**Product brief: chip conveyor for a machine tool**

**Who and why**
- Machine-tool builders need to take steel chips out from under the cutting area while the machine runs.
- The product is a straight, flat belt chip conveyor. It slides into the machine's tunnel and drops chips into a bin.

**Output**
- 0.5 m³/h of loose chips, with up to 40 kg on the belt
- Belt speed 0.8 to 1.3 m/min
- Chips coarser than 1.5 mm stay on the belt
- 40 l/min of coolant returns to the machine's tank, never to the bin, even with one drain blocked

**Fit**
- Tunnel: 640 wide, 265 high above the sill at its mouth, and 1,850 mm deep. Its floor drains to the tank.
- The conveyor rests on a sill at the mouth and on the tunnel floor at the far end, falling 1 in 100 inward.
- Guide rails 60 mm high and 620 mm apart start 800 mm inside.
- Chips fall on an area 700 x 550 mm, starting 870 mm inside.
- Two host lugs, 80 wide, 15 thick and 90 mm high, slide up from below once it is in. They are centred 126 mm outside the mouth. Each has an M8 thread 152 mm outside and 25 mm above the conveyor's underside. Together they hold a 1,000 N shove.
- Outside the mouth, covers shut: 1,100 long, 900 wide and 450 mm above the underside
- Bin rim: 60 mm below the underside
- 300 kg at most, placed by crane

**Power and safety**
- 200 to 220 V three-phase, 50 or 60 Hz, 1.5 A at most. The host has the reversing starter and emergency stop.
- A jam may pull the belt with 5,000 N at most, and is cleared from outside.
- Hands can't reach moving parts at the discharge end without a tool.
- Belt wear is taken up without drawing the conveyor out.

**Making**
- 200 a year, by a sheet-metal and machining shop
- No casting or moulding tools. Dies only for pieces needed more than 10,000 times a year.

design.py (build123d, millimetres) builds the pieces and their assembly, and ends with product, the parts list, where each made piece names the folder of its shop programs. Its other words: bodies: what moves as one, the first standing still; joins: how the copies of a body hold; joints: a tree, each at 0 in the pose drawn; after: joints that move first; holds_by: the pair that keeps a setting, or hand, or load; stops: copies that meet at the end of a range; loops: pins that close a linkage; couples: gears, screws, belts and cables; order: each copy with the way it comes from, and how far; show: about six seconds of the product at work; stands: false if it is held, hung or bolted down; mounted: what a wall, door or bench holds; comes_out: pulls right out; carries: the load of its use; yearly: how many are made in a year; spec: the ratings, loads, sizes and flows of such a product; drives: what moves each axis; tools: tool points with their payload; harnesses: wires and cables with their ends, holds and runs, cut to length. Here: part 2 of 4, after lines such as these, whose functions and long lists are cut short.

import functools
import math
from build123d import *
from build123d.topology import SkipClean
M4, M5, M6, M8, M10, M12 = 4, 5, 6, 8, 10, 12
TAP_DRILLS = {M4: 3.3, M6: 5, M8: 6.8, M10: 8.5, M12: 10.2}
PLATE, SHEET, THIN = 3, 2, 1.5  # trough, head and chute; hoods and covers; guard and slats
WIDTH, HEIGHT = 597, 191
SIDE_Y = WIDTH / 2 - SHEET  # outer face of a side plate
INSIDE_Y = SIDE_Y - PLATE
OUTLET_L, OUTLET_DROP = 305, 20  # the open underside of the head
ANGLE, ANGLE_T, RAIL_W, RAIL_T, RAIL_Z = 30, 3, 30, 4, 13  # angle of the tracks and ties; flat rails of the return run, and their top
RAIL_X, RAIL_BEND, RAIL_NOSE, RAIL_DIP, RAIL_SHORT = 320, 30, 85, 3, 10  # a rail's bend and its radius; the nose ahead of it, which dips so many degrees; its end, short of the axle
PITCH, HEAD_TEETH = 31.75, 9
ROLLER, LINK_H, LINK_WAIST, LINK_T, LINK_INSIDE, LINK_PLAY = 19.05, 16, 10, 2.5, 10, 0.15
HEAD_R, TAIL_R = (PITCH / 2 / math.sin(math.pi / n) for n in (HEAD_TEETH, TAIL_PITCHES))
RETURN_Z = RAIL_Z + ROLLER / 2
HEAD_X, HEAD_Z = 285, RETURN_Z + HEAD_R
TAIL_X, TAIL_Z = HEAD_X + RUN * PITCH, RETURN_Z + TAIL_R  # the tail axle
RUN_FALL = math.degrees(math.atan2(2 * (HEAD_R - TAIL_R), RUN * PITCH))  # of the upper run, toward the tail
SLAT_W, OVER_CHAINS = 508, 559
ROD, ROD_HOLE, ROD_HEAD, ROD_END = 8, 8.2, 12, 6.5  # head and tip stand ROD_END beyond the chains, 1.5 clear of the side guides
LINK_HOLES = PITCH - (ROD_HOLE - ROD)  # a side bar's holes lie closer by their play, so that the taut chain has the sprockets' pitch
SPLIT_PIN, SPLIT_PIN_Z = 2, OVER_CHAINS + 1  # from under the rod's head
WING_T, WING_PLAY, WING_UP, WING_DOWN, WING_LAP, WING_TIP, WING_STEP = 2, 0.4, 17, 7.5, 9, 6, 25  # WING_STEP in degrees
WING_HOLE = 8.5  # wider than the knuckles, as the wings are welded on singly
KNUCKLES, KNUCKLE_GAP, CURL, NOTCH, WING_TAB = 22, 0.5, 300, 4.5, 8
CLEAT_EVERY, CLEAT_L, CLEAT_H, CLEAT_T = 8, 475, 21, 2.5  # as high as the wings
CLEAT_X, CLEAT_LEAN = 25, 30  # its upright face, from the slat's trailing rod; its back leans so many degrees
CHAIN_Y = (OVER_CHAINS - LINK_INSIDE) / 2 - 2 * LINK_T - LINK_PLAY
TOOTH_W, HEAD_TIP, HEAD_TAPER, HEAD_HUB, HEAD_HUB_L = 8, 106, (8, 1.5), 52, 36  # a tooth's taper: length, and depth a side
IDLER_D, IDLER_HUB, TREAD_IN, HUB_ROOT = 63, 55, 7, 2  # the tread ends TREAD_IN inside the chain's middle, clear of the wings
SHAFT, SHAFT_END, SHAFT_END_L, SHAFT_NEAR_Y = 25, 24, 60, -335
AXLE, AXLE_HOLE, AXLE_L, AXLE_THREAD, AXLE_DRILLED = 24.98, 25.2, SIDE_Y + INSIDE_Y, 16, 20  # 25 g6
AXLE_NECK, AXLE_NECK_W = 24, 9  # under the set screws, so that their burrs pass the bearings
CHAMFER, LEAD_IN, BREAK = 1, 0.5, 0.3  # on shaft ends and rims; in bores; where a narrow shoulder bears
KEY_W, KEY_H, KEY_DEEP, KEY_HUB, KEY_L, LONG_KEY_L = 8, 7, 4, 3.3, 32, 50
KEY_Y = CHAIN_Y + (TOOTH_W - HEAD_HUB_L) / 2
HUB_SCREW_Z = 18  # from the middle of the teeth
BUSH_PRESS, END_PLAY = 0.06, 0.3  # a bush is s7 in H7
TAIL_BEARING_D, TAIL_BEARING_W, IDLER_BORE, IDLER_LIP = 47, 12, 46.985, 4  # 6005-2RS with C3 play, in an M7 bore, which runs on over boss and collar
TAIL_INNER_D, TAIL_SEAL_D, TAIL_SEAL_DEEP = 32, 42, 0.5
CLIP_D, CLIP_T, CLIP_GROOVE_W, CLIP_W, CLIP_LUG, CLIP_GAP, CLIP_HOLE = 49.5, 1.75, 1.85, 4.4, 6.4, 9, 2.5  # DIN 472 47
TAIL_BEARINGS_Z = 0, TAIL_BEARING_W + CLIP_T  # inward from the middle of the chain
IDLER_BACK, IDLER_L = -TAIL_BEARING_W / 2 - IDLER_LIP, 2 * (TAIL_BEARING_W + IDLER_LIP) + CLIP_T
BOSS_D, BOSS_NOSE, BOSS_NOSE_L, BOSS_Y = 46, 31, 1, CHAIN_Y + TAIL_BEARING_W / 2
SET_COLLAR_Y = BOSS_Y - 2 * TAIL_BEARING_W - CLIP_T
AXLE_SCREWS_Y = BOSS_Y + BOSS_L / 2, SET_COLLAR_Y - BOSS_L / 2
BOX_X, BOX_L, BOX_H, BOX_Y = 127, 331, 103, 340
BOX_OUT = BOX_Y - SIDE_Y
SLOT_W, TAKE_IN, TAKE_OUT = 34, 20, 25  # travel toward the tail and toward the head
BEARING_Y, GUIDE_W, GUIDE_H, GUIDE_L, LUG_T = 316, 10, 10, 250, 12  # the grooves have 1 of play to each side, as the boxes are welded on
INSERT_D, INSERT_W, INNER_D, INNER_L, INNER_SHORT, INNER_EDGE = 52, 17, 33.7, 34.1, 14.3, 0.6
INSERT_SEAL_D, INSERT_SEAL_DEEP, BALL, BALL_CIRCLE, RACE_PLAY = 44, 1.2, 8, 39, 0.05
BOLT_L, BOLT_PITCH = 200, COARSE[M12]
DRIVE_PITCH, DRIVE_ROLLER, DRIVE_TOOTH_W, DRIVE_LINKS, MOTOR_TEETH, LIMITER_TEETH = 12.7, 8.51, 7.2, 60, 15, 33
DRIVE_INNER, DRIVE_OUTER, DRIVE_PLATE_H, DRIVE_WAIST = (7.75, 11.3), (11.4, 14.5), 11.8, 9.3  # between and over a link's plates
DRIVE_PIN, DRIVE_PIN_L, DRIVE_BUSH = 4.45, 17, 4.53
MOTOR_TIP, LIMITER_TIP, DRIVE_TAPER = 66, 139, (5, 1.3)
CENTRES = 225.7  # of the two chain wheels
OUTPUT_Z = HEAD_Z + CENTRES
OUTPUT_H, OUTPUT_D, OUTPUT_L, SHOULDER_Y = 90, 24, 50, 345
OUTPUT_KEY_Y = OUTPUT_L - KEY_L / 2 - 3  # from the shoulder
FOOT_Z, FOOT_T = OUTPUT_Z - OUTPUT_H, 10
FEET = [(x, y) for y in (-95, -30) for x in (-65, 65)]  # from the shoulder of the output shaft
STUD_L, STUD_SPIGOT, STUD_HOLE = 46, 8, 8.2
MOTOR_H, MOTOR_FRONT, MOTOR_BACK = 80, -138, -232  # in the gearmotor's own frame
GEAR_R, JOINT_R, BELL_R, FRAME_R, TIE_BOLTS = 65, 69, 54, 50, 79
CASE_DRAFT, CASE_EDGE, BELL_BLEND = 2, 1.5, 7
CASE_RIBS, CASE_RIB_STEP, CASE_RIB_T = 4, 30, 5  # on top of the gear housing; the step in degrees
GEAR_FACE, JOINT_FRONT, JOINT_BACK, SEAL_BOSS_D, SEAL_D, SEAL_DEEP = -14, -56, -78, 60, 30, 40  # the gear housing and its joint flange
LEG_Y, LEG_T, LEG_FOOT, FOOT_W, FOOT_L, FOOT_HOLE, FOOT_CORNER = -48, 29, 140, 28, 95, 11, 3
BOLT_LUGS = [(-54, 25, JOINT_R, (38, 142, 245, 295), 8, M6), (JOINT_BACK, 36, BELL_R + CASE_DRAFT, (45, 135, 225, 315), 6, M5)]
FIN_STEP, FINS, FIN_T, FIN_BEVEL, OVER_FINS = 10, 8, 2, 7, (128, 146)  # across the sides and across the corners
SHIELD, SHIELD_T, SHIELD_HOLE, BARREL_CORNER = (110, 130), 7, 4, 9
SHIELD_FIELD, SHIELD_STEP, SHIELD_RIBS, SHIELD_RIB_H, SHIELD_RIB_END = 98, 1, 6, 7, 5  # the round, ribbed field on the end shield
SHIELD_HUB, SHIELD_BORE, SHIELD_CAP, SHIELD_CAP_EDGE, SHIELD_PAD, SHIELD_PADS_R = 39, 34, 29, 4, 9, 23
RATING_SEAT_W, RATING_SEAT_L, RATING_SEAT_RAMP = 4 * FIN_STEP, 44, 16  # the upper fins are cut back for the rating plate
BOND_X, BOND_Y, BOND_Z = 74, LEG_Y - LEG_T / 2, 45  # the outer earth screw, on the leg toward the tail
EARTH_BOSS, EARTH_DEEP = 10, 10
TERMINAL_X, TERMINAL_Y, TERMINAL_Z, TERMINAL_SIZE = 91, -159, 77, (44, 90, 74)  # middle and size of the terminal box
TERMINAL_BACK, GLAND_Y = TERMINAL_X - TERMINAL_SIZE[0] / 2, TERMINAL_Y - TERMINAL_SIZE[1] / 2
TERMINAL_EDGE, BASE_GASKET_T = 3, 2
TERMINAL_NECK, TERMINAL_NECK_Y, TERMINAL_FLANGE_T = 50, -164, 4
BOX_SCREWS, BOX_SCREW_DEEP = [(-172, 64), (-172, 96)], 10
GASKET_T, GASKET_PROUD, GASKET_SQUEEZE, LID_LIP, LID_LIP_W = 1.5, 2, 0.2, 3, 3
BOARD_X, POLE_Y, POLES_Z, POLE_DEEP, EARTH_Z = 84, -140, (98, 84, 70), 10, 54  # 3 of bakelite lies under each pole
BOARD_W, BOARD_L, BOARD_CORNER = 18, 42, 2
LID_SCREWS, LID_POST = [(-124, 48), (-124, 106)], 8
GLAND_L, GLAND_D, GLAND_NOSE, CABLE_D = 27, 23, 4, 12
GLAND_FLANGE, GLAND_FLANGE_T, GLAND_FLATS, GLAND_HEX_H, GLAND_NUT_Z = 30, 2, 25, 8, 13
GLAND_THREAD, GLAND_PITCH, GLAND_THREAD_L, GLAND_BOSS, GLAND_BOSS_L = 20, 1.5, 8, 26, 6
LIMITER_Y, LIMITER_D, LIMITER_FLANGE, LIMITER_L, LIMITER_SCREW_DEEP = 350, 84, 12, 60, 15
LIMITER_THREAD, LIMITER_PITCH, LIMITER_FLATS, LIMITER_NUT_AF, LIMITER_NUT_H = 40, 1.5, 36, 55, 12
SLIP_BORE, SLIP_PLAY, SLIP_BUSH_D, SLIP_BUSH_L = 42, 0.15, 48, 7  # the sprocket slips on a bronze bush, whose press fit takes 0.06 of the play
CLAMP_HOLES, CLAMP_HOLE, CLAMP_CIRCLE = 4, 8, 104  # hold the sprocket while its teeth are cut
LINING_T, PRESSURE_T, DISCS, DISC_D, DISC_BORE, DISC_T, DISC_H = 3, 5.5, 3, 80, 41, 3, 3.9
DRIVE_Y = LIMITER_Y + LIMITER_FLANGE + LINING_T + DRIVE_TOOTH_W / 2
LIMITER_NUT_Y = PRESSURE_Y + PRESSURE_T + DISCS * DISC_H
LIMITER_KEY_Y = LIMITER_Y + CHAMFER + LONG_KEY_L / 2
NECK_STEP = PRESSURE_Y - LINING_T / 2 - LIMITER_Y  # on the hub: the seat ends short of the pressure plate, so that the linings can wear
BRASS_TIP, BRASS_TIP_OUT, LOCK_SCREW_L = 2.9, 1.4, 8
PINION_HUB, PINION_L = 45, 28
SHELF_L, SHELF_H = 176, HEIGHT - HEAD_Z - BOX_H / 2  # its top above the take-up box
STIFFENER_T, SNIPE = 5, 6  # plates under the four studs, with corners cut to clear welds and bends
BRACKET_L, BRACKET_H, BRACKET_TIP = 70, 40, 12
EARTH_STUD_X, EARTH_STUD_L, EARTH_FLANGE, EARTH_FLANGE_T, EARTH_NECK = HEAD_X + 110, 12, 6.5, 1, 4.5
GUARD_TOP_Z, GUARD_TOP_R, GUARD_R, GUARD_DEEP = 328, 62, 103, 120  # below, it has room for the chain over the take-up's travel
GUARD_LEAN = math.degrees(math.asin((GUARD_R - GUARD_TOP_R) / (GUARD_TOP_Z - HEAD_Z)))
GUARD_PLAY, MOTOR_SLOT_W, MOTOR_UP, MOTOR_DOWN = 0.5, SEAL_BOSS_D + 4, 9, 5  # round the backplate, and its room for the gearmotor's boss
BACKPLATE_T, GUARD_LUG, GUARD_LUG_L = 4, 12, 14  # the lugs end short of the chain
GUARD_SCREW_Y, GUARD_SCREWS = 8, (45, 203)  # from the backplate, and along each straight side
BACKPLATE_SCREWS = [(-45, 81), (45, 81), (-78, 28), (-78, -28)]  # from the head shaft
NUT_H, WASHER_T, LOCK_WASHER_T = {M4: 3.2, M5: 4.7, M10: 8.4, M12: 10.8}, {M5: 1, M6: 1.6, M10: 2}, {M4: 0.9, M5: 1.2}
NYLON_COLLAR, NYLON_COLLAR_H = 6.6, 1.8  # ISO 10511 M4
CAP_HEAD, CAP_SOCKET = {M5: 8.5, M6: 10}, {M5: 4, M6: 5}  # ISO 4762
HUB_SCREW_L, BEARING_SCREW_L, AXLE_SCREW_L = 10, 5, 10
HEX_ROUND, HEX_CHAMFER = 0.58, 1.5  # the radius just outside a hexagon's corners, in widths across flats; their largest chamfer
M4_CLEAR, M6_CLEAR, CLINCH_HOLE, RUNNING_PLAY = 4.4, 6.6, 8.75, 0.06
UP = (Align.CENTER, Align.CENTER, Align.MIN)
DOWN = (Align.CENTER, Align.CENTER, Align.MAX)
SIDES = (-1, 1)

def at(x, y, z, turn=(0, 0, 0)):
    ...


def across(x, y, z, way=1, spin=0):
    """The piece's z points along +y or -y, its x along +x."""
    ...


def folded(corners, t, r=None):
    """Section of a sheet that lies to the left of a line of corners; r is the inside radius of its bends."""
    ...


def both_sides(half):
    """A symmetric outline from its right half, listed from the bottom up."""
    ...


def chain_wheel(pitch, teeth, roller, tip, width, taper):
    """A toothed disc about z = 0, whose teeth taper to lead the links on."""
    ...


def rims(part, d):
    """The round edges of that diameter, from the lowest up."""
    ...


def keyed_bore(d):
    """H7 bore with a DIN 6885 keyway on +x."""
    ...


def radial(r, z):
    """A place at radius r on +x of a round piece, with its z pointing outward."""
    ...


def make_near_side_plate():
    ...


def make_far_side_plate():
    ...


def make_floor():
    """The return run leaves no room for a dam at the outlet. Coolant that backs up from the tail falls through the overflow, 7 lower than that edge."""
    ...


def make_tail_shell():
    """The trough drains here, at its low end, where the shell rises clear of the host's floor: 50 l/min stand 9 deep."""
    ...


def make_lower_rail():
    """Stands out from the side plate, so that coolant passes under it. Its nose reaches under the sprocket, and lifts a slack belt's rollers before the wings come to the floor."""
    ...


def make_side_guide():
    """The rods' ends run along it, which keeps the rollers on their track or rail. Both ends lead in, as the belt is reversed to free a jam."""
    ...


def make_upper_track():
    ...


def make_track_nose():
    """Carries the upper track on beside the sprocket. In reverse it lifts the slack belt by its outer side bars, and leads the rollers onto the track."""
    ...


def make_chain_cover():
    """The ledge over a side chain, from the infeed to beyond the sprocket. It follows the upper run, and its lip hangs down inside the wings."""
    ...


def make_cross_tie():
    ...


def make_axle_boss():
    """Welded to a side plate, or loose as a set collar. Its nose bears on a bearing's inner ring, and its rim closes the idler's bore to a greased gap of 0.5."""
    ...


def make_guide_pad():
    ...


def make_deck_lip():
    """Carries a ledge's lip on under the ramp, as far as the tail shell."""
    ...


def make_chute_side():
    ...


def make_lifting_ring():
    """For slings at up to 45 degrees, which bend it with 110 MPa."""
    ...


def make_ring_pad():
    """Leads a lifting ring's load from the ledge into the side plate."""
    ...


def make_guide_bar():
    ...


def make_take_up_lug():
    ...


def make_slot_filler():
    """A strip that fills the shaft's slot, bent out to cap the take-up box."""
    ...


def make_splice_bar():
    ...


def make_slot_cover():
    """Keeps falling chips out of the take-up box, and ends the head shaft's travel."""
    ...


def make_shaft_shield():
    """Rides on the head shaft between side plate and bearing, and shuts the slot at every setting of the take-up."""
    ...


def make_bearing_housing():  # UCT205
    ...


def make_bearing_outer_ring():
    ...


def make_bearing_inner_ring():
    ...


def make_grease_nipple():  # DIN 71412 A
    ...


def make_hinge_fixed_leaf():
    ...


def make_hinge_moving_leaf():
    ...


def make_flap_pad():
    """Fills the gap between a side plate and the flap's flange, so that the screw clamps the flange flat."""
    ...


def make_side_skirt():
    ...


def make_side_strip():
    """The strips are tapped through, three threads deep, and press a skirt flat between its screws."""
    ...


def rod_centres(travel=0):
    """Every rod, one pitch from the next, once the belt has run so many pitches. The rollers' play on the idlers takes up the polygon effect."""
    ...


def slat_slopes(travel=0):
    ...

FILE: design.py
def slat_places():
    """The origin lies on a rod, x points the way the belt runs and z out of the loop; y points to the near side."""
    return [at(rod.X, 0, rod.Y, (180, slope, 0)) for rod, slope in zip(rod_centres(), slat_slopes())]


def make_slat():
    bore, step = ROD_HOLE / 2, SLAT_W / KNUCKLES
    with BuildSketch() as curl:
        Circle(bore + THIN)
        Circle(bore, mode=Mode.SUBTRACT)
        Polygon((0, 0), (0, -2 * ROD), Vector(0, -2 * ROD).rotate(Axis.Z, 360 - CURL), align=None, mode=Mode.SUBTRACT)
        with Locations((0, -bore)):
            Rectangle(NOTCH, THIN, align=(Align.MIN, Align.MAX))
    with BuildPart() as knuckle:
        extrude(Plane.XZ * curl.sketch, (step - KNUCKLE_GAP) / 2, both=True)
    with BuildPart() as slat:
        with Locations((PITCH / 2, 0, -bore)):
            Box(PITCH - 2 * NOTCH, SLAT_W - KNUCKLE_GAP, THIN, align=DOWN)
        with Locations((NOTCH + WING_TAB / 2, 0, -bore)):  # the wings are welded to these tabs
            Box(WING_TAB, SLAT_W + 2 * WING_PLAY, THIN, align=DOWN)
        end, out = SLAT_W / 2, WING_T + WING_PLAY
        ramp = out / math.tan(math.radians(WING_STEP))
        tab = [(PITCH - WING_DOWN - WING_PLAY, end + out), ((PITCH + ramp) / 2, end + out), ((PITCH - ramp) / 2, end)]
        with BuildSketch(Plane.XY.offset(-bore)):  # fills the step in the wings, to 1.0 short of the next wing's round corner
            Polygon(*tab, *[(x, -y) for x, y in tab[::-1]], align=None)
        extrude(amount=-THIN)
        with Locations(*[Location((PITCH * (k % 2), (k + 0.5) * step - SLAT_W / 2, 0), (0, 0, 180 * (k % 2))) for k in range(KNUCKLES)]):
            add(knuckle.part)
    return slat.part


def make_cleat():
    """Both toes are welded down, so that it closes a triangular tube with its slat. This spreads the limiter's pull along the knuckles, even if one end is caught."""
    lean, nose = math.radians(CLEAT_LEAN), 2 * CLEAT_T
    apex, toe = CLEAT_H - nose + nose / math.tan(lean / 2), CLEAT_T * math.sin(lean)
    with BuildPart() as cleat:
        extrude(Plane.XZ * folded([(0, 0), (0, apex), ((toe - apex) * math.tan(lean), toe)], CLEAT_T), CLEAT_L / 2, both=True)
    return cleat.part


def make_near_wing():
    """Its trailing half is welded to the slat's end, and its leading half is stepped out over the next wing."""
    out = WING_T + WING_PLAY
    ramp = out / math.tan(math.radians(WING_STEP))
    with BuildPart() as wing:
        extrude(folded([(-PITCH, 0), ((PITCH - ramp) / 2, 0), ((PITCH + ramp) / 2, out), (2 * PITCH, out)], WING_T), PITCH, both=True)
        with BuildSketch(Plane.XZ) as blank:
            Polygon((-WING_DOWN, -WING_DOWN), (PITCH + WING_DOWN, -WING_DOWN), (PITCH + WING_LAP, WING_UP), (-WING_LAP, WING_UP), align=None)
            fillet(blank.vertices().group_by(Axis.Y)[0], WING_DOWN)
            fillet(blank.vertices().group_by(Axis.Y)[-1], WING_TIP)
            with Locations((0, 0), (PITCH, 0)):
                Circle(WING_HOLE / 2, mode=Mode.SUBTRACT)
        extrude(amount=PITCH, both=True, mode=Mode.INTERSECT)
    return wing.part


def make_far_wing():
    with BuildPart() as wing:
        mirror(make_near_wing(), Plane.XZ)
    return wing.part


def make_hinge_rod():
    """The pin of a hinge and of both side chains. Each has a split pin, so the belt parts at whichever rod is run to the access hole."""
    with BuildPart() as rod:
        Cylinder(ROD / 2, OVER_CHAINS + ROD_END, align=UP)
        Cylinder(ROD_HEAD / 2, ROD_END, align=DOWN)
        chamfer(rims(rod, ROD)[-1], CHAMFER)  # leads it through the knuckles
        with Locations(radial(0, SPLIT_PIN_Z)):
            Hole(SPLIT_PIN / 2)
    return rod.part


def make_split_pin():  # ISO 1234 2 x 16 with its legs wrapped round the rod, clear of the tracks; flat wire
    wire, eye = 0.8, 1.75
    with BuildPart() as pin:
        with BuildSketch():
            Circle(ROD / 2 + wire)
            Circle(ROD / 2, mode=Mode.SUBTRACT)
            Rectangle(ROD, 2 * ROD, align=(Align.MIN, Align.CENTER), mode=Mode.SUBTRACT)
            Rectangle(ROD + wire, 2 * wire)
            with Locations((ROD / 2 + 1.5, 0)):
                Circle(eye)
                Circle(eye - wire, mode=Mode.SUBTRACT)
        extrude(amount=0.6, both=True)
    return pin.part


def chain_link(inside):
    """One pitch of the side chain, drawn taut: two side bars and the roller of their trailing end, all loose on the hinge rods. The bars' waists pass 1.3 over the idlers."""
    waist = (PITCH ** 2 + LINK_WAIST ** 2 - LINK_H ** 2) / 4 / (LINK_H - LINK_WAIST)  # the radius that is tangent to both eyes
    x, y, _ = Vector(PITCH / 2, 0) + Vector(-PITCH / 2, LINK_WAIST / 2 + waist).normalized() * (LINK_H / 2)
    with BuildSketch() as bar:
        with BuildLine():
            for s in SIDES:
                ThreePointArc((-x, s * y), (0, s * LINK_WAIST / 2), (x, s * y))
                ThreePointArc((s * x, -y), (s * (PITCH + LINK_H) / 2, 0), (s * x, y))
        make_face()
        with GridLocations(LINK_HOLES, 0, 2, 1):
            Circle(ROD_HOLE / 2, mode=Mode.SUBTRACT)
    with BuildPart() as link:
        with BuildSketch(Plane.XZ.offset(inside / 2), Plane.XZ.offset(-inside / 2 - LINK_T)), Locations((PITCH / 2, 0)):
            add(bar.sketch)
        extrude(amount=LINK_T)
        with BuildSketch(Plane.XZ):
            Circle(ROLLER / 2)
            Circle(ROD_HOLE / 2, mode=Mode.SUBTRACT)
        extrude(amount=LINK_INSIDE / 2 - LINK_PLAY, both=True)
    return link.part


def make_inner_chain_link():
    return chain_link(LINK_INSIDE)


def make_outer_chain_link():
    return chain_link(LINK_INSIDE + 2 * (LINK_T + LINK_PLAY))


# Head shaft and tail axle

def key_seats(shaft, places):
    """Seats on +x of a shaft along z, for keys given as (middle, length)."""
    with BuildSketch(Plane.YZ.offset(shaft / 2 - KEY_DEEP)) as seats:
        for z, length in places:
            with Locations((0, z)):
                SlotOverall(length, KEY_W, rotation=90)
    return seats.sketch


def make_head_shaft():
    with BuildPart() as shaft:
        with Locations((0, 0, LIMITER_Y)):  # the limiter stops on this shoulder
            Cylinder(SHAFT / 2, LIMITER_Y - SHAFT_NEAR_Y, align=DOWN)
            Cylinder(SHAFT_END / 2, SHAFT_END_L, align=UP)
        chamfer([rims(shaft, SHAFT)[0], rims(shaft, SHAFT_END)[-1]], CHAMFER)
        extrude(key_seats(SHAFT, [(-KEY_Y, KEY_L), (KEY_Y, KEY_L)]), KEY_H, mode=Mode.SUBTRACT)
        extrude(key_seats(SHAFT_END, [(LIMITER_KEY_Y, LONG_KEY_L)]), KEY_H, mode=Mode.SUBTRACT)
    return shaft.part


def keyed_sprocket(wheel, width, hub, length, root, bore):
    with BuildPart() as sprocket:
        add(wheel)
        with Locations((0, 0, -width / 2)):
            Cylinder(hub / 2, length, align=UP)
        fillet(rims(sprocket, hub)[0], root)
        chamfer(rims(sprocket, hub)[-1], CHAMFER)
        Hole(bore / 2)
        chamfer(rims(sprocket, bore), LEAD_IN)
        extrude(keyed_bore(bore), length, both=True, mode=Mode.SUBTRACT)
        with Locations(radial(0, HUB_SCREW_Z)):
            Cylinder(M6 / 2, hub, align=UP, mode=Mode.SUBTRACT)  # the set screw bears on the key
    return sprocket.part


def make_head_sprocket():
    return keyed_sprocket(chain_wheel(PITCH, HEAD_TEETH, ROLLER, HEAD_TIP, TOOTH_W, HEAD_TAPER), TOOTH_W, HEAD_HUB, HEAD_HUB_L, HUB_ROOT, SHAFT)


def make_tail_axle():
    """It stands still under a steady load, so the inner rings slide on."""
    with BuildPart() as axle:
        Cylinder(AXLE / 2, AXLE_L, align=DOWN)
        chamfer(rims(axle, AXLE), CHAMFER)
        with BuildSketch(Plane.XZ), Locations(*[(AXLE_NECK / 2, s * y - SIDE_Y) for s in SIDES for y in AXLE_SCREWS_Y]):
            Rectangle(AXLE - AXLE_NECK, AXLE_NECK_W, align=(Align.MIN, Align.CENTER))
        revolve(axis=Axis.Z, mode=Mode.SUBTRACT)
        CounterSinkHole(M8 / 2, M8 / 2 + LEAD_IN, AXLE_THREAD, 90)  # to draw it out
        Hole(TAP_DRILLS[M8] / 2, AXLE_DRILLED)
    return axle.part


def make_tail_idler():
    """Plain, as teeth would pack chips into the links. The tread carries the rollers wherever the side guides let the belt run."""
    with BuildPart() as idler:
        with Locations((0, 0, IDLER_BACK)):
            Cylinder(IDLER_D / 2, TREAD_IN - IDLER_BACK, align=UP)
            Cylinder(IDLER_HUB / 2, IDLER_L, align=UP)
        Hole(IDLER_BORE / 2)
        fillet(rims(idler, IDLER_HUB)[0], HUB_ROOT)
        chamfer([*rims(idler, IDLER_D), rims(idler, IDLER_HUB)[-1], *rims(idler, IDLER_BORE)], LEAD_IN)
        with Locations((0, 0, IDLER_BACK + IDLER_L / 2)):
            Cylinder(CLIP_D / 2, CLIP_GROOVE_W, mode=Mode.SUBTRACT)  # both bearings are pressed in against a circlip
    return idler.part


def ring(outside, bore, height):
    with BuildPart() as plain:
        Cylinder(outside / 2, height, align=UP)
        Hole(bore / 2)
    return plain.part


def make_tail_bearing_outer_ring():  # 6005-2RS, with its balls between the two seals
    with BuildPart() as outer:
        add(ring(TAIL_BEARING_D, TAIL_INNER_D + 2 * RACE_PLAY, TAIL_BEARING_W))
        chamfer(rims(outer, TAIL_BEARING_D), INNER_EDGE)
        with Locations((0, 0, 0), (0, 0, TAIL_BEARING_W)):
            Cylinder(TAIL_SEAL_D / 2, 2 * TAIL_SEAL_DEEP, mode=Mode.SUBTRACT)
    return outer.part


def make_tail_bearing_inner_ring():
    with BuildPart() as inner:
        add(ring(TAIL_INNER_D, SHAFT, TAIL_BEARING_W))
        chamfer(rims(inner, SHAFT), INNER_EDGE)
    return inner.part


def make_idler_circlip():  # DIN 472, sprung into its groove
    with BuildPart() as clip:
        with BuildSketch():
            Circle(CLIP_D / 2)
            Circle(CLIP_D / 2 - CLIP_W, mode=Mode.SUBTRACT)
            with Locations((CLIP_D / 2 - CLIP_LUG, 0)):
                Rectangle(CLIP_W, CLIP_GAP + 4 * CLIP_HOLE, align=(Align.MIN, Align.CENTER))
                Rectangle(CLIP_D, CLIP_GAP, mode=Mode.SUBTRACT)
                with Locations(*[(CLIP_HOLE, s * (CLIP_GAP / 2 + CLIP_HOLE)) for s in SIDES]):
                    Circle(CLIP_HOLE / 2, mode=Mode.SUBTRACT)
        extrude(amount=CLIP_T)
    return clip.part


# Torque limiter and drive chain

def make_limiter_hub():
    with BuildPart() as hub:
        Cylinder(LIMITER_D / 2, LIMITER_FLANGE, align=UP)
        Cylinder((SLIP_BORE - SLIP_PLAY) / 2, NECK_STEP, align=UP)
        Cylinder(LIMITER_THREAD / 2, LIMITER_L, align=UP)  # its end is threaded M40 x 1.5
        Hole(SHAFT_END / 2)
        chamfer([rims(hub, LIMITER_D)[0], rims(hub, LIMITER_THREAD)[-1]], CHAMFER)
        chamfer([*rims(hub, SHAFT_END), rims(hub, LIMITER_D)[-1], rims(hub, SLIP_BORE - SLIP_PLAY)[-1]], BREAK)
        with Locations(*[(0, s * LIMITER_FLATS, NECK_STEP) for s in SIDES]):
            Box(LIMITER_THREAD, LIMITER_FLATS, LIMITER_L, align=UP, mode=Mode.SUBTRACT)  # the flats turn the pressure plate
        extrude(keyed_bore(SHAFT_END), LIMITER_L, mode=Mode.SUBTRACT)
        with Locations(radial(LIMITER_D / 2, LIMITER_FLANGE / 2)):
            CounterBoreHole(M6 / 2, M6_CLEAR / 2, LIMITER_SCREW_DEEP, LIMITER_D / 2)  # the set screw bears on the key
    return hub.part


def make_friction_lining():
    return ring(LIMITER_D, SLIP_BORE + 1, LINING_T)


def make_limiter_sprocket():
    with BuildPart() as sprocket:
        add(chain_wheel(DRIVE_PITCH, LIMITER_TEETH, DRIVE_ROLLER, LIMITER_TIP, DRIVE_TOOTH_W, DRIVE_TAPER))
        Hole(SLIP_BUSH_D / 2)  # H7 for the bush
        chamfer(rims(sprocket, SLIP_BUSH_D), BREAK)
        with PolarLocations(CLAMP_CIRCLE / 2, CLAMP_HOLES):
            Hole(CLAMP_HOLE / 2)
    return sprocket.part


def make_slip_bush():
    """Narrower than its sprocket, so that the linings bear on steel."""
    with BuildPart() as bush:
        add(ring(SLIP_BUSH_D + BUSH_PRESS, SLIP_BORE, SLIP_BUSH_L))
        chamfer(bush.edges().filter_by(GeomType.CIRCLE), BREAK)
    return bush.part


def make_pressure_plate():
    with BuildPart() as plate:
        Cylinder(LIMITER_D / 2, PRESSURE_T, align=UP)
        with BuildSketch():
            Circle((LIMITER_THREAD + END_PLAY) / 2)
            Rectangle(LIMITER_D, LIMITER_FLATS + END_PLAY, mode=Mode.INTERSECT)
        extrude(amount=PRESSURE_T, mode=Mode.SUBTRACT)
    return plate.part


def make_disc_spring():  # DIN 2093 B 80, 5.3 high when free
    """Pressed 1.4, it gives 9000 N: two linings of mean radius 33 at a friction of 0.25 then slip at 150 N m.
    Three lie in series, so that 0.5 of wear on each lining still leaves 120 N m."""
    with BuildPart() as disc:
        with BuildSketch(Plane.XZ):
            Polygon((DISC_D / 2, 0), (DISC_D / 2, DISC_T), (DISC_BORE / 2, DISC_H), (DISC_BORE / 2, DISC_H - DISC_T), align=None)
        revolve(axis=Axis.Z)
    return disc.part


def make_limiter_nut():
    with BuildPart() as adjuster:
        add(hexagon(LIMITER_NUT_AF, LIMITER_NUT_H), rotation=(0, 0, 30))
        Hole(LIMITER_THREAD / 2)  # M40 x 1.5
        with Locations(radial(0, LIMITER_NUT_H / 2)):
            Cylinder(M6 / 2, LIMITER_NUT_AF, align=UP, mode=Mode.SUBTRACT)  # for the lock screw
    return adjuster.part


def make_lock_screw():
    """Its brass tip bears on the hub's thread, and so locks the nut at any setting."""
    with BuildPart() as screw:
        with Locations((0, 0, LOCK_SCREW_L)):
            add(set_screw(M6, LOCK_SCREW_L - BRASS_TIP_OUT))
        add(make_lock_screw_tip(), mode=Mode.SUBTRACT)
    return screw.part


def make_lock_screw_tip():
    with BuildPart() as tip:
        Cylinder(BRASS_TIP / 2, 2 * BRASS_TIP_OUT, align=UP)
    return tip.part


def make_motor_sprocket():
    return keyed_sprocket(chain_wheel(DRIVE_PITCH, MOTOR_TEETH, DRIVE_ROLLER, MOTOR_TIP, DRIVE_TOOTH_W, DRIVE_TAPER), DRIVE_TOOTH_W, PINION_HUB, PINION_L, LEAD_IN, OUTPUT_D)


def drive_pins():
    """The drive chain's pins, clockwise from the motor sprocket at the origin; the limiter lies on +x."""
    small, large = (DRIVE_PITCH / 2 / math.sin(math.pi / n) for n in (MOTOR_TEETH, LIMITER_TEETH))
    lean = math.degrees(math.asin((large - small) / CENTRES))
    run, wrap = CENTRES * math.cos(math.radians(lean)) / DRIVE_PITCH, LIMITER_TEETH * (0.5 + lean / 180)
    pins = []
    for k in range(DRIVE_LINKS):
        if k < run:
            pins.append(Vector(k * DRIVE_PITCH, small).rotate(Axis.Z, lean))
        elif k < run + wrap:
            pins.append(Vector(CENTRES, 0) + Vector(0, large).rotate(Axis.Z, lean - (k - run) * 360 / LIMITER_TEETH))
        elif k < 2 * run + wrap:
            pins.append(Vector(CENTRES, 0) + Vector((run + wrap - k) * DRIVE_PITCH, -large).rotate(Axis.Z, -lean))
        else:
            pins.append(Vector(0, -small).rotate(Axis.Z, -lean - (k - 2 * run - wrap) * 360 / MOTOR_TEETH))
    return pins


def make_drive_chain():  # ISO 606 08B-1
    links = []
    for inside, over, pin, hole in ((*DRIVE_INNER, DRIVE_ROLLER, DRIVE_BUSH), (*DRIVE_OUTER, DRIVE_PIN, 0)):
        with BuildPart() as link:
            with BuildSketch(Plane.XY.offset(inside / 2), Plane.XY.offset(-over / 2)):
                SlotCenterToCenter(DRIVE_PITCH, DRIVE_PLATE_H)
                with GridLocations(0, DRIVE_WAIST + DRIVE_PITCH, 1, 2):
                    Circle(DRIVE_PITCH / 2, mode=Mode.SUBTRACT)
            extrude(amount=(over - inside) / 2)
            with GridLocations(DRIVE_PITCH, 0, 2, 1):
                Cylinder(pin / 2, inside if hole else DRIVE_PIN_L)
                if hole:
                    Hole(hole / 2)
        links.append(link.part.solid())
    pins = drive_pins()
    places = [Location((a + b) / 2, (0, 0, math.degrees(math.atan2(b.Y - a.Y, b.X - a.X)))) for a, b in zip(pins, pins[1:] + pins[:1])]
    return Part(Compound([links[k % 2].moved(place) for k, place in enumerate(places)]).wrapped)


# Gearmotor: its feet stand on z = 0, the output shaft points to +y, and the shaft's shoulder lies at y = 0

def motor_plane(y, z=MOTOR_H):
    """A plane across the gearmotor that looks toward its back."""
    return Plane((0, y, z), (1, 0, 0), (0, -1, 0))


def barrel(across_sides, across_corners):
    """A square with bulging sides and round corners."""
    side, corner = across_sides / 2, across_corners / 2
    with BuildSketch() as outline:
        with BuildLine():
            for turn in range(0, 360, 90):
                ThreePointArc(*[Vector(r, 0).rotate(Axis.Z, turn + a) for r, a in ((corner, -45), (side, 0), (corner, 45))])
        make_face()
        fillet(outline.vertices(), BARREL_CORNER)
    return outline.sketch


def quartered_ribs(step, count, t, reach):
    """Parallel ribs that run outward in each of the four quarters."""
    with BuildSketch() as quarter:
        with GridLocations(0, step, 1, count):
            Rectangle(reach, t, align=(Align.MIN, Align.CENTER))
        Polygon((1, 0), (reach + 1, -reach), (reach + 1, reach), align=None, mode=Mode.INTERSECT)
    with BuildSketch() as ribs:
        with PolarLocations(0, 4):
            add(quarter.sketch)
    return ribs.sketch


def make_gear_case():
    with BuildPart() as case:
        with BuildSketch(Plane.XY.offset(MOTOR_H)) as half:  # gear housing, joint flange and the bell toward the motor
            bell = [(BELL_R, MOTOR_FRONT), (BELL_R + CASE_DRAFT, JOINT_BACK)]
            housing = [(JOINT_R, JOINT_BACK), (JOINT_R, JOINT_FRONT), (GEAR_R, JOINT_FRONT), (GEAR_R - CASE_DRAFT, GEAR_FACE)]
            Polygon((0, GEAR_FACE), (0, MOTOR_FRONT), *bell, *housing, align=None)
            fillet([half.vertices().sort_by_distance(corner)[0] for corner in housing], CASE_EDGE)
            fillet(half.vertices().sort_by_distance(bell[1])[0], BELL_BLEND)
        revolve(axis=Axis((0, 0, MOTOR_H), (0, 1, 0)))
        with BuildSketch(motor_plane(GEAR_FACE - 2 * CASE_EDGE)), PolarLocations(0, CASE_RIBS, 45, CASE_RIBS * CASE_RIB_STEP):
            Rectangle(JOINT_R - CASE_EDGE / 2, CASE_RIB_T, align=(Align.MIN, Align.CENTER))
        extrude(amount=GEAR_FACE - JOINT_FRONT)
        with BuildSketch(motor_plane(0, OUTPUT_H)):
            Circle(SEAL_BOSS_D / 2)
        extrude(amount=-GEAR_FACE)
        with BuildSketch(motor_plane(LEG_Y, 0)):
            Polygon(*both_sides([(LEG_FOOT / 2, FOOT_T), (GEAR_R - CASE_DRAFT, MOTOR_H)]), align=None)
        extrude(amount=LEG_T)
        with BuildSketch():
            with Locations(*[(x, (FEET[0][1] + FEET[2][1]) / 2) for x, _ in FEET[:2]]):
                RectangleRounded(FOOT_W, FOOT_L, FOOT_CORNER)
            with Locations(*FEET):
                Circle(FOOT_HOLE / 2, mode=Mode.SUBTRACT)
        extrude(amount=FOOT_T)
        for y, length, circle, angles, boss, bolt in BOLT_LUGS:
            places = [Vector(circle, 0).rotate(Axis.Z, angle) for angle in angles]
            with BuildSketch(motor_plane(y)), Locations(*places):
                Circle(boss)
            extrude(amount=length)
            with BuildSketch(motor_plane(y - length)), Locations(*places):  # the bolts' heads
                Circle(CAP_HEAD[bolt] / 2)
                RegularPolygon(CAP_SOCKET[bolt] / 2, 6, major_radius=False, mode=Mode.SUBTRACT)
            extrude(amount=bolt)
        with Locations(Location((BOND_X, BOND_Y, BOND_Z), (0, 90, 0))):  # earth boss
            Cylinder(EARTH_BOSS / 2, EARTH_DEEP, align=DOWN)
            Hole(M4 / 2, EARTH_DEEP)
        with BuildSketch(motor_plane(0, OUTPUT_H)):
            Circle((SEAL_D + RUNNING_PLAY) / 2)
        extrude(amount=SEAL_DEEP, mode=Mode.SUBTRACT)
    return case.part


def terminal_seat(x):
    """The outline of the flange and the gasket behind the terminal box."""
    with BuildSketch(Plane.YZ.offset(x)) as seat:
        with Locations((GLAND_Y, TERMINAL_Z)):
            RectangleRounded(TERMINAL_SIZE[2], TERMINAL_SIZE[2], TERMINAL_EDGE, align=(Align.MIN, Align.CENTER))
        with Locations((TERMINAL_NECK_Y, MOTOR_H)):
            Rectangle(TERMINAL_NECK, TERMINAL_NECK, mode=Mode.SUBTRACT)
    return seat.sketch


def make_motor_frame():
    front, length, seat_end = motor_plane(MOTOR_FRONT), MOTOR_FRONT - MOTOR_BACK, MOTOR_FRONT - RATING_SEAT_L
    with BuildPart() as frame:
        extrude(front * barrel(*OVER_FINS), length, dir=(0, -1, 0))
        chamfer(frame.edges().group_by(Axis.Y)[0], FIN_BEVEL)
        extrude(front * quartered_ribs(FIN_STEP, FINS, FIN_T, MOTOR_H), length, dir=(0, -1, 0), mode=Mode.INTERSECT)
        with BuildSketch(Plane.YZ), Locations((0, MOTOR_H)):
            Polygon((MOTOR_FRONT, 0), (MOTOR_FRONT, JOINT_R), (seat_end - RATING_SEAT_RAMP, JOINT_R), (seat_end, FRAME_R), (seat_end, 0), align=None)
        extrude(amount=RATING_SEAT_W / 2, both=True, mode=Mode.SUBTRACT)
        with BuildSketch(front):
            Circle(FRAME_R)
        extrude(amount=length)
        with Locations((0, TERMINAL_NECK_Y, MOTOR_H)):
            Box(TERMINAL_BACK, TERMINAL_NECK, TERMINAL_NECK, align=(Align.MIN, Align.CENTER, Align.CENTER))
        extrude(terminal_seat(TERMINAL_BACK - BASE_GASKET_T), -TERMINAL_FLANGE_T)
        with Locations(*[Location((TERMINAL_BACK, y, z), (0, 90, 0)) for y, z in BOX_SCREWS]):
            Hole(M4 / 2, BOX_SCREW_DEEP)
    return frame.part


def make_motor_end_shield():
    face = motor_plane(MOTOR_BACK - SHIELD_T)
    with BuildSketch() as hollows:
        Circle(SHIELD[0] / 2)
        add(quartered_ribs(FIN_STEP, SHIELD_RIBS, FIN_T, MOTOR_H), mode=Mode.SUBTRACT)
        Circle(SHIELD_HUB / 2, mode=Mode.SUBTRACT)
        with PolarLocations(SHIELD_PADS_R, 4, 45):
            Circle(SHIELD_PAD / 2, mode=Mode.SUBTRACT)
            Rectangle(SHIELD_FIELD, FIN_T, mode=Mode.SUBTRACT)
        Circle(SHIELD_BORE / 2)
    with BuildPart() as shield:
        with Locations(face):
            Cylinder(SHIELD_FIELD / 2, SHIELD_RIB_H, align=UP)
        fillet(shield.edges().sort_by(Axis.Y)[0], SHIELD_RIB_END)
        extrude(face.offset(SHIELD_STEP) * hollows.sketch, SHIELD_RIB_H, dir=(0, -1, 0), mode=Mode.SUBTRACT)
        with Locations(face):  # the cap over the rotor's end
            Cylinder(SHIELD_CAP / 2, SHIELD_RIB_H + SHIELD_STEP, align=UP)
        fillet(shield.edges().sort_by(Axis.Y)[0], SHIELD_CAP_EDGE)
        with BuildSketch(motor_plane(MOTOR_BACK)):
            add(barrel(*SHIELD))
            with GridLocations(TIE_BOLTS, TIE_BOLTS, 2, 2):
                Circle(SHIELD_HOLE / 2, mode=Mode.SUBTRACT)
        extrude(amount=SHIELD_T)
    return shield.part


def make_gearmotor_shaft():
    with BuildPart() as shaft:
        Cylinder(OUTPUT_D / 2, OUTPUT_L, align=UP)
        chamfer(shaft.edges().sort_by(Axis.Z)[-1], CHAMFER)
        Cylinder(SEAL_D / 2, SEAL_DEEP, align=DOWN)
        extrude(key_seats(OUTPUT_D, [(OUTPUT_KEY_Y, KEY_L)]), KEY_H, mode=Mode.SUBTRACT)
    return shaft.part


def terminal_shell(grow, start, end):
    """A slice of the terminal box's wall, between two distances from its diagonal joint."""
    wide, long, high = TERMINAL_SIZE
    joint = Plane((TERMINAL_X, TERMINAL_Y, TERMINAL_Z), z_dir=(long, wide, 0))
    with BuildPart() as shell:
        with Locations(joint.origin):
            Box(wide + 2 * grow, long + 2 * grow, high + 2 * grow)
            fillet(shell.edges(), TERMINAL_EDGE + grow)
            Box(wide - 2 * SHEET, long - 2 * SHEET, high - 2 * SHEET, mode=Mode.SUBTRACT)
        with Locations(joint.offset(start)):
            Box(2 * long, 2 * long, end - start, align=UP, mode=Mode.INTERSECT)
    return shell.part


def make_base_gasket():
    """Drawn free: the box screws squeeze it until the terminal box seats on the motor frame's neck."""
    with BuildPart() as gasket:
        extrude(terminal_seat(TERMINAL_BACK - BASE_GASKET_T / 2), BASE_GASKET_T / 2 + GASKET_SQUEEZE, both=True)
    return gasket.part


def make_terminal_box():
    wall = Plane.YZ.offset(TERMINAL_BACK + SHEET)
    with BuildPart() as box:
        add(terminal_shell(0, -TERMINAL_SIZE[0], 0))
        with BuildSketch(wall), Locations(*LID_SCREWS):  # posts for the lid
            Circle(LID_POST / 2)
            Circle(M4 / 2, mode=Mode.SUBTRACT)
        extrude(amount=TERMINAL_SIZE[0] - 2 * SHEET)
        with BuildSketch(wall), Locations((POLE_Y, EARTH_Z)):  # earth boss
            Circle(EARTH_BOSS / 2)
            Circle(M4 / 2, mode=Mode.SUBTRACT)
        extrude(amount=BOARD_X - wall.origin.X)
        with Locations(wall), Locations(*BOX_SCREWS):
            Hole(M4_CLEAR / 2)
        with Locations(Location((TERMINAL_X, GLAND_Y, TERMINAL_Z), (90, 0, 0))):
            Cylinder(GLAND_BOSS / 2, GLAND_BOSS_L, align=DOWN)
            Cylinder(GLAND_THREAD / 2, GLAND_BOSS_L, align=DOWN, mode=Mode.SUBTRACT)
    return box.part


def make_terminal_gasket():
    return terminal_shell(GASKET_PROUD, -GASKET_SQUEEZE, GASKET_T + GASKET_SQUEEZE)  # drawn free: the lid squeezes it


def make_terminal_lid():
    with BuildPart() as lid:
        add(terminal_shell(GASKET_T, GASKET_T, TERMINAL_SIZE[0]))
        add(terminal_shell(LID_LIP, GASKET_T, GASKET_T + LID_LIP_W))
        with BuildSketch(Plane.YZ.offset(TERMINAL_X)), Locations(*LID_SCREWS):
            Circle(M4_CLEAR / 2)
        extrude(amount=TERMINAL_SIZE[0], mode=Mode.SUBTRACT)
    return lid.part


def make_terminal_board():
    with BuildPart() as board:
        with BuildSketch(Plane.YZ.offset(BOARD_X)):
            with Locations((POLE_Y, POLES_Z[1])):
                RectangleRounded(BOARD_W, BOARD_L, BOARD_CORNER)
        extrude(amount=TERMINAL_BACK + SHEET - BOARD_X)
        with Locations(*[Location((BOARD_X, POLE_Y, z), (0, 90, 0)) for z in POLES_Z]):
            Hole(M4 / 2, POLE_DEEP)
    return board.part


def make_cable_gland():
    with BuildPart() as gland:
        Cylinder(GLAND_D / 2, GLAND_L, align=UP)
        fillet(gland.edges().sort_by(Axis.Z)[-1], GLAND_NOSE)
        Cylinder(GLAND_FLANGE / 2, GLAND_FLANGE_T, align=UP)
        with Locations((0, 0, GLAND_FLANGE_T), (0, 0, GLAND_NUT_Z)):
            add(hexagon(GLAND_FLATS, GLAND_HEX_H))
        Cylinder(GLAND_THREAD / 2, GLAND_THREAD_L, align=DOWN)
        Hole(CABLE_D / 2)
    return gland.part

# Motor mount and chain guard

def make_motor_shelf():
    drop = SHELF_H + 0.75  # down to the rounded corner of the take-up box
    with BuildPart() as shelf:
        extrude(Plane.YZ * folded([(BOX_OUT, -drop), (BOX_OUT, 0), (0, 0)], PLATE), SHELF_L / 2, both=True)
        with Locations(*[(x, SHOULDER_Y + y - SIDE_Y) for x, y in FEET[2:]]):
            Hole(STUD_HOLE / 2)
        with BuildSketch(Plane.XZ.offset(-BOX_OUT)):
            with Locations(*[(x, HEAD_Z + z - HEIGHT) for x, z in BACKPLATE_SCREWS[:2]]):
                Circle(CLINCH_HOLE / 2)
        extrude(amount=PLATE, mode=Mode.SUBTRACT)
    return shelf.part


def make_shelf_gusset():
    """When the limiter slips, the chain pulls the gearmotor's shaft down with 2250 N, and the outer studs press on these."""
    with BuildPart() as gusset:
        with BuildSketch(Plane.YZ) as face:
            Rectangle(BOX_OUT - PLATE, SHELF_H - PLATE, align=(Align.MIN, Align.MAX))
            chamfer(face.vertices(), SNIPE)
        extrude(amount=STIFFENER_T / 2, both=True)
    return gusset.part


def make_head_bracket():
    """Holds the head top down under an inner stud; its edge slopes, so that chips pass."""
    with BuildPart() as bracket:
        with BuildSketch(Plane.YZ) as face:
            Polygon((0, 0), (-BRACKET_L, 0), (-BRACKET_L, -BRACKET_TIP), (-BRACKET_TIP, -BRACKET_H), (0, -BRACKET_H), align=None)
            chamfer(face.vertices().sort_by_distance((0, 0))[0], SNIPE)
        extrude(amount=STIFFENER_T / 2, both=True)
    return bracket.part


def make_motor_stud():
    with BuildPart() as stud:
        Cylinder(M10 / 2, STUD_L, align=UP)
        chamfer(stud.edges().sort_by(Axis.Z)[-1], CHAMFER)
        Cylinder(STUD_SPIGOT / 2, PLATE, align=DOWN)
    return stud.part


def guard_outline(inset):
    """Seen along the head shaft, which lies at the origin."""
    rise, low, high = GUARD_TOP_Z - HEAD_Z, GUARD_R - inset, GUARD_TOP_R - inset
    right, left = Vector(1, 0).rotate(Axis.Z, GUARD_LEAN), Vector(-1, 0).rotate(Axis.Z, -GUARD_LEAN)
    top = Vector(0, rise)
    with BuildSketch(Plane.XZ) as outline:
        with BuildLine():
            ThreePointArc(left * low, (0, -low), right * low)
            Line(right * low, top + right * high)
            ThreePointArc(top + right * high, (0, rise + high), top + left * high)
            Line(top + left * high, left * low)
        make_face()
    return outline.sketch


def guard_screw_places():
    """On the outside of the rim, z pointing outward."""
    return [Rot(0, -s * GUARD_LEAN, 0) * Location((s * GUARD_R, BACKPLATE_T + GUARD_SCREW_Y, z), (0, 90 * s, 0)) for s in SIDES for z in GUARD_SCREWS]


def make_guard_backplate():
    with BuildPart() as plate:
        extrude(guard_outline(THIN + GUARD_PLAY), BACKPLATE_T, dir=(0, 1, 0))
        with BuildSketch(Plane.XZ):  # slots for the travel of the head shaft and of the gearmotor
            with Locations(((TAKE_IN - TAKE_OUT) / 2, 0)):
                SlotCenterToCenter(TAKE_IN + TAKE_OUT, SLOT_W)
            with Locations((0, CENTRES + (MOTOR_UP - MOTOR_DOWN) / 2)):
                SlotCenterToCenter(MOTOR_UP + MOTOR_DOWN, MOTOR_SLOT_W, rotation=90)
            with Locations(*BACKPLATE_SCREWS):
                Circle(M6_CLEAR / 2)
        extrude(amount=-BACKPLATE_T, mode=Mode.SUBTRACT)
    return plate.part


def make_guard_lug():
    with BuildPart() as lug:
        with Locations((0, -GUARD_SCREW_Y, 0)):
            Box(GUARD_LUG, GUARD_LUG_L, GUARD_LUG, align=(Align.CENTER, Align.MIN, Align.MAX))
        Hole(M6 / 2)
    return lug.part


def make_guard_rim():
    with BuildPart() as rim:
        extrude(guard_outline(0), GUARD_DEEP - THIN, dir=(0, 1, 0))
        extrude(guard_outline(THIN), GUARD_DEEP, dir=(0, 1, 0), mode=Mode.SUBTRACT)
        with Locations(*guard_screw_places()):
            Hole(M6_CLEAR / 2, 2 * THIN)
    return rim.part


def make_guard_face():
    with BuildPart() as face:
        extrude(guard_outline(0), THIN, dir=(0, -1, 0))
    return face.part


# Fasteners

def hexagon(flats, height):
    with BuildPart() as body:
        Cylinder(HEX_ROUND * flats, height, align=UP)
        chamfer(body.edges().filter_by(GeomType.CIRCLE), min(0.06 * flats, HEX_CHAMFER))
        with BuildSketch():
            RegularPolygon(flats / 2, 6, major_radius=False)
        extrude(amount=height, mode=Mode.INTERSECT)
    return body.part


def hex_bolt(d, length, flats, head):
    with BuildPart() as bolt:
        Cylinder(d / 2, length, align=DOWN)
        chamfer(bolt.edges().sort_by(Axis.Z)[0], 0.6)
        add(hexagon(flats, head))
    return bolt.part


def nut(d, flats):
    with BuildPart() as body:
        add(hexagon(flats, NUT_H[d]))
        Hole(d / 2)
    return body.part


def round_head_screw(d, length, head, height, edge, socket=None):
    """With a hexagon socket of that size, or else a cross recess."""
    with BuildPart() as screw:
        Cylinder(head / 2, height, align=UP)
        fillet(screw.edges().sort_by(Axis.Z)[-1], edge)
        Cylinder(d / 2, length, align=DOWN)
        with BuildSketch(Plane.XY.offset(height)):
            if socket:
                RegularPolygon(socket / 2, 6, major_radius=False)
            else:
                Rectangle(d, d / 4)
                Rectangle(d / 4, d)
        extrude(amount=-0.55 * height, mode=Mode.SUBTRACT)
    return screw.part


def set_screw(d, length):
    with BuildPart() as screw:
        Cylinder(d / 2, length, align=DOWN)
        chamfer(screw.edges().sort_by(Axis.Z)[0], 0.6)
        with BuildSketch():
            RegularPolygon(d / 4, 6, major_radius=False)
        extrude(amount=-0.4 * length, mode=Mode.SUBTRACT)
    return screw.part


def parallel_key(length):
    with BuildPart() as key:
        with BuildSketch():
            SlotOverall(length, KEY_W)
        extrude(amount=KEY_H)
    return key.part


def make_take_up_bolt():
    return hex_bolt(M12, BOLT_L, 18, 7.5)


def make_plate_screw():
    return hex_bolt(M6, 10, 10, 4)


def make_backplate_screw():
    return hex_bolt(M6, 12, 10, 4)


def make_clinch_nut():
    with BuildPart() as clinch:
        Cylinder(5.5, 4, align=UP)
        Cylinder(CLINCH_HOLE / 2, 0.9, align=DOWN)
        Hole(M6 / 2)
    return clinch.part


def split_washer(d, outside):
    """DIN 127 B, pressed flat."""
    with BuildPart() as washer:
        add(ring(outside, d + 0.1, LOCK_WASHER_T[d]))
        Box(d, 0.5, d, align=(Align.MIN, Align.CENTER, Align.CENTER), mode=Mode.SUBTRACT)
    return washer.part


def make_lock_washer():
    return split_washer(M4, 7.6)


def make_earth_stud():  # ISO 13918 PT, M5
    with BuildPart() as stud:
        Cylinder(EARTH_FLANGE / 2, EARTH_FLANGE_T, align=UP)
        Cylinder(EARTH_NECK / 2, EARTH_STUD_L, align=UP)
        with Locations((0, 0, EARTH_STUD_L)):
            Cylinder(M5 / 2, EARTH_STUD_L - 2 * EARTH_FLANGE_T, align=DOWN)
        chamfer(rims(stud, M5)[-1], LEAD_IN)
    return stud.part


def make_earth_washer():
    return ring(10, 5.3, WASHER_T[M5])


def make_earth_lock_washer():
    return split_washer(M5, 9.2)


def make_earth_nut():
    return nut(M5, 8)


def make_locknut():
    return nut(M12, 18)


def make_motor_nut():
    return nut(M10, 16)


def make_motor_washer():
    return ring(20, 10.5, WASHER_T[M10])


def make_splice_washer():
    return ring(12, 6.4, WASHER_T[M6])


def make_splice_screw():
    return round_head_screw(M6, 12, 10.5, 3.3, 2.8, 4)


def make_hinge_screw():
    return round_head_screw(M4, 12, 7.6, 2.2, 2, 2.5)


def make_hinge_nut():
    with BuildPart() as locking:
        add(nut(M4, 7))
        Cylinder(NYLON_COLLAR / 2, NUT_H[M4] + NYLON_COLLAR_H, align=UP)
        chamfer(locking.edges().sort_by(Axis.Z)[-1], LEAD_IN)
        Hole(M4 / 2)
    return locking.part


def make_guard_screw():
    return round_head_screw(M6, 10, 10, 6, 0.6, 5)


def make_pan_screw():
    return round_head_screw(M4, 8, 8, 3.1, 1.7)


def make_hub_screw():
    return set_screw(M6, HUB_SCREW_L)


def make_bearing_screw():
    return set_screw(M6, BEARING_SCREW_L)


def make_axle_screw():
    return set_screw(M8, AXLE_SCREW_L)


def make_key():
    return parallel_key(KEY_L)


def make_limiter_key():
    return parallel_key(LONG_KEY_L)


def seat_spin(roller):
    """The turn of a drive sprocket that brings a seat under this roller of the chain."""
    return math.degrees(math.atan2(roller.Y, roller.X)) - 90


if __name__ == "__main__":
    lower_rail, upper_track, track_nose, cross_tie, axle_boss = make_lower_rail(), make_upper_track(), make_track_nose(), make_cross_tie(), make_axle_boss()
    side_guide, chain_cover, guide_pad, chute_side, lifting_ring = make_side_guide(), make_chain_cover(), make_guide_pad(), make_chute_side(), make_lifting_ring()
    guide_bar, take_up_lug, slot_filler, splice_bar, slot_cover = make_guide_bar(), make_take_up_lug(), make_slot_filler(), make_splice_bar(), make_slot_cover()
    housing, outer_ring, inner_ring, nipple = make_bearing_housing(), make_bearing_outer_ring(), make_bearing_inner_ring(), make_grease_nipple()
    fixed_leaf, moving_leaf, side_skirt, side_strip = make_hinge_fixed_leaf(), make_hinge_moving_leaf(), make_side_skirt(), make_side_strip()
    slat, cleat, near_wing, far_wing, hinge_rod = make_slat(), make_cleat(), make_near_wing(), make_far_wing(), make_hinge_rod()
    inner_link, outer_link, split_pin, deck_lip, shaft_shield = make_inner_chain_link(), make_outer_chain_link(), make_split_pin(), make_deck_lip(), make_shaft_shield()
    head_sprocket, tail_idler, circlip = make_head_sprocket(), make_tail_idler(), make_idler_circlip()
    tail_outer_ring, tail_inner_ring, disc_spring = make_tail_bearing_outer_ring(), make_tail_bearing_inner_ring(), make_disc_spring()
    lining, motor_stud, guard_lug, key = make_friction_lining(), make_motor_stud(), make_guard_lug(), make_key()
    take_up_bolt, locknut, motor_nut, motor_washer, splice_washer = make_take_up_bolt(), make_locknut(), make_motor_nut(), make_motor_washer(), make_splice_washer()
    clinch_nut, plate_screw, splice_screw, guard_screw, pan_screw = make_clinch_nut(), make_plate_screw(), make_splice_screw(), make_guard_screw(), make_pan_screw()
    hub_screw, bearing_screw, axle_screw = make_hub_screw(), make_bearing_screw(), make_axle_screw()
    hinge_screw, hinge_nut, backplate_screw = make_hinge_screw(), make_hinge_nut(), make_backplate_screw()
    ring_pad, shelf_gusset, head_bracket, lock_washer, flap_pad = make_ring_pad(), make_shelf_gusset(), make_head_bracket(), make_lock_washer(), make_flap_pad()

    slats = slat_places()
    rods = [place * Location((0, -OVER_CHAINS / 2, 0), (-90, 0, 0)) for place in slats]
    lower_run, upper_run = at(HEAD_X, 0, RETURN_Z), at(HEAD_X, 0, HEAD_Z + HEAD_R, (0, RUN_FALL, 0))
    head_shaft = across(HEAD_X, 0, HEAD_Z, 1, -90)
    head_sprockets = [across(HEAD_X, s * CHAIN_Y, HEAD_Z, -s, 90 * s) for s in SIDES]
    bearings = [across(HEAD_X, s * BEARING_Y, HEAD_Z, s) for s in SIDES]
    inner_rings = [across(HEAD_X, s * BEARING_Y, HEAD_Z, s, 180) for s in SIDES]
    idlers = [across(TAIL_X, s * CHAIN_Y, TAIL_Z, -s) for s in SIDES]
    tail_bearings = [place * Pos(0, 0, z - TAIL_BEARING_W / 2) for place in idlers for z in TAIL_BEARINGS_Z]
    bosses = [across(TAIL_X, s * BOSS_Y, TAIL_Z, s, 180) for s in SIDES]
    set_collars = [across(TAIL_X, s * SET_COLLAR_Y, TAIL_Z, -s, 180 - s * 45) for s in SIDES]
    limiter = head_shaft * Pos(0, 0, LIMITER_Y)
    limiter_nut = head_shaft * Pos(0, 0, LIMITER_NUT_Y)
    lock_screw = limiter_nut * radial(LIMITER_THREAD / 2, LIMITER_NUT_H / 2)
    gearmotor = at(HEAD_X, SHOULDER_Y, FOOT_Z)
    earth = gearmotor * Location((BOARD_X, POLE_Y, EARTH_Z), (0, 90, 0))
    bond = gearmotor * Location((BOND_X, BOND_Y, BOND_Z), (0, 90, 0))
    earth_stud = at(EARTH_STUD_X, SHOULDER_Y + BOND_Y, HEIGHT)
    output = across(HEAD_X, SHOULDER_Y, OUTPUT_Z, 1, seat_spin(drive_pins()[0]))
    pinion = output * Pos(0, 0, DRIVE_Y - SHOULDER_Y)
    guard = at(HEAD_X, BOX_Y, HEAD_Z)
    key_top = KEY_H - KEY_DEEP

    assembly = Compound(children=[
        at(0, PLATE / 2 - SIDE_Y, 0) * make_near_side_plate(),  # Near side plate-1
        at(0, SIDE_Y - PLATE / 2, 0) * make_far_side_plate(),  # Far side plate-1
        at(OUTLET_L, 0, 0) * make_floor(),  # Floor-1
        at(TAIL_X, 0, TAIL_Z) * make_tail_shell(),  # Tail shell-1
        *[at(RAIL_X, s * (INSIDE_Y - RAIL_W / 2), RAIL_Z) * lower_rail for s in SIDES],  # Lower rail
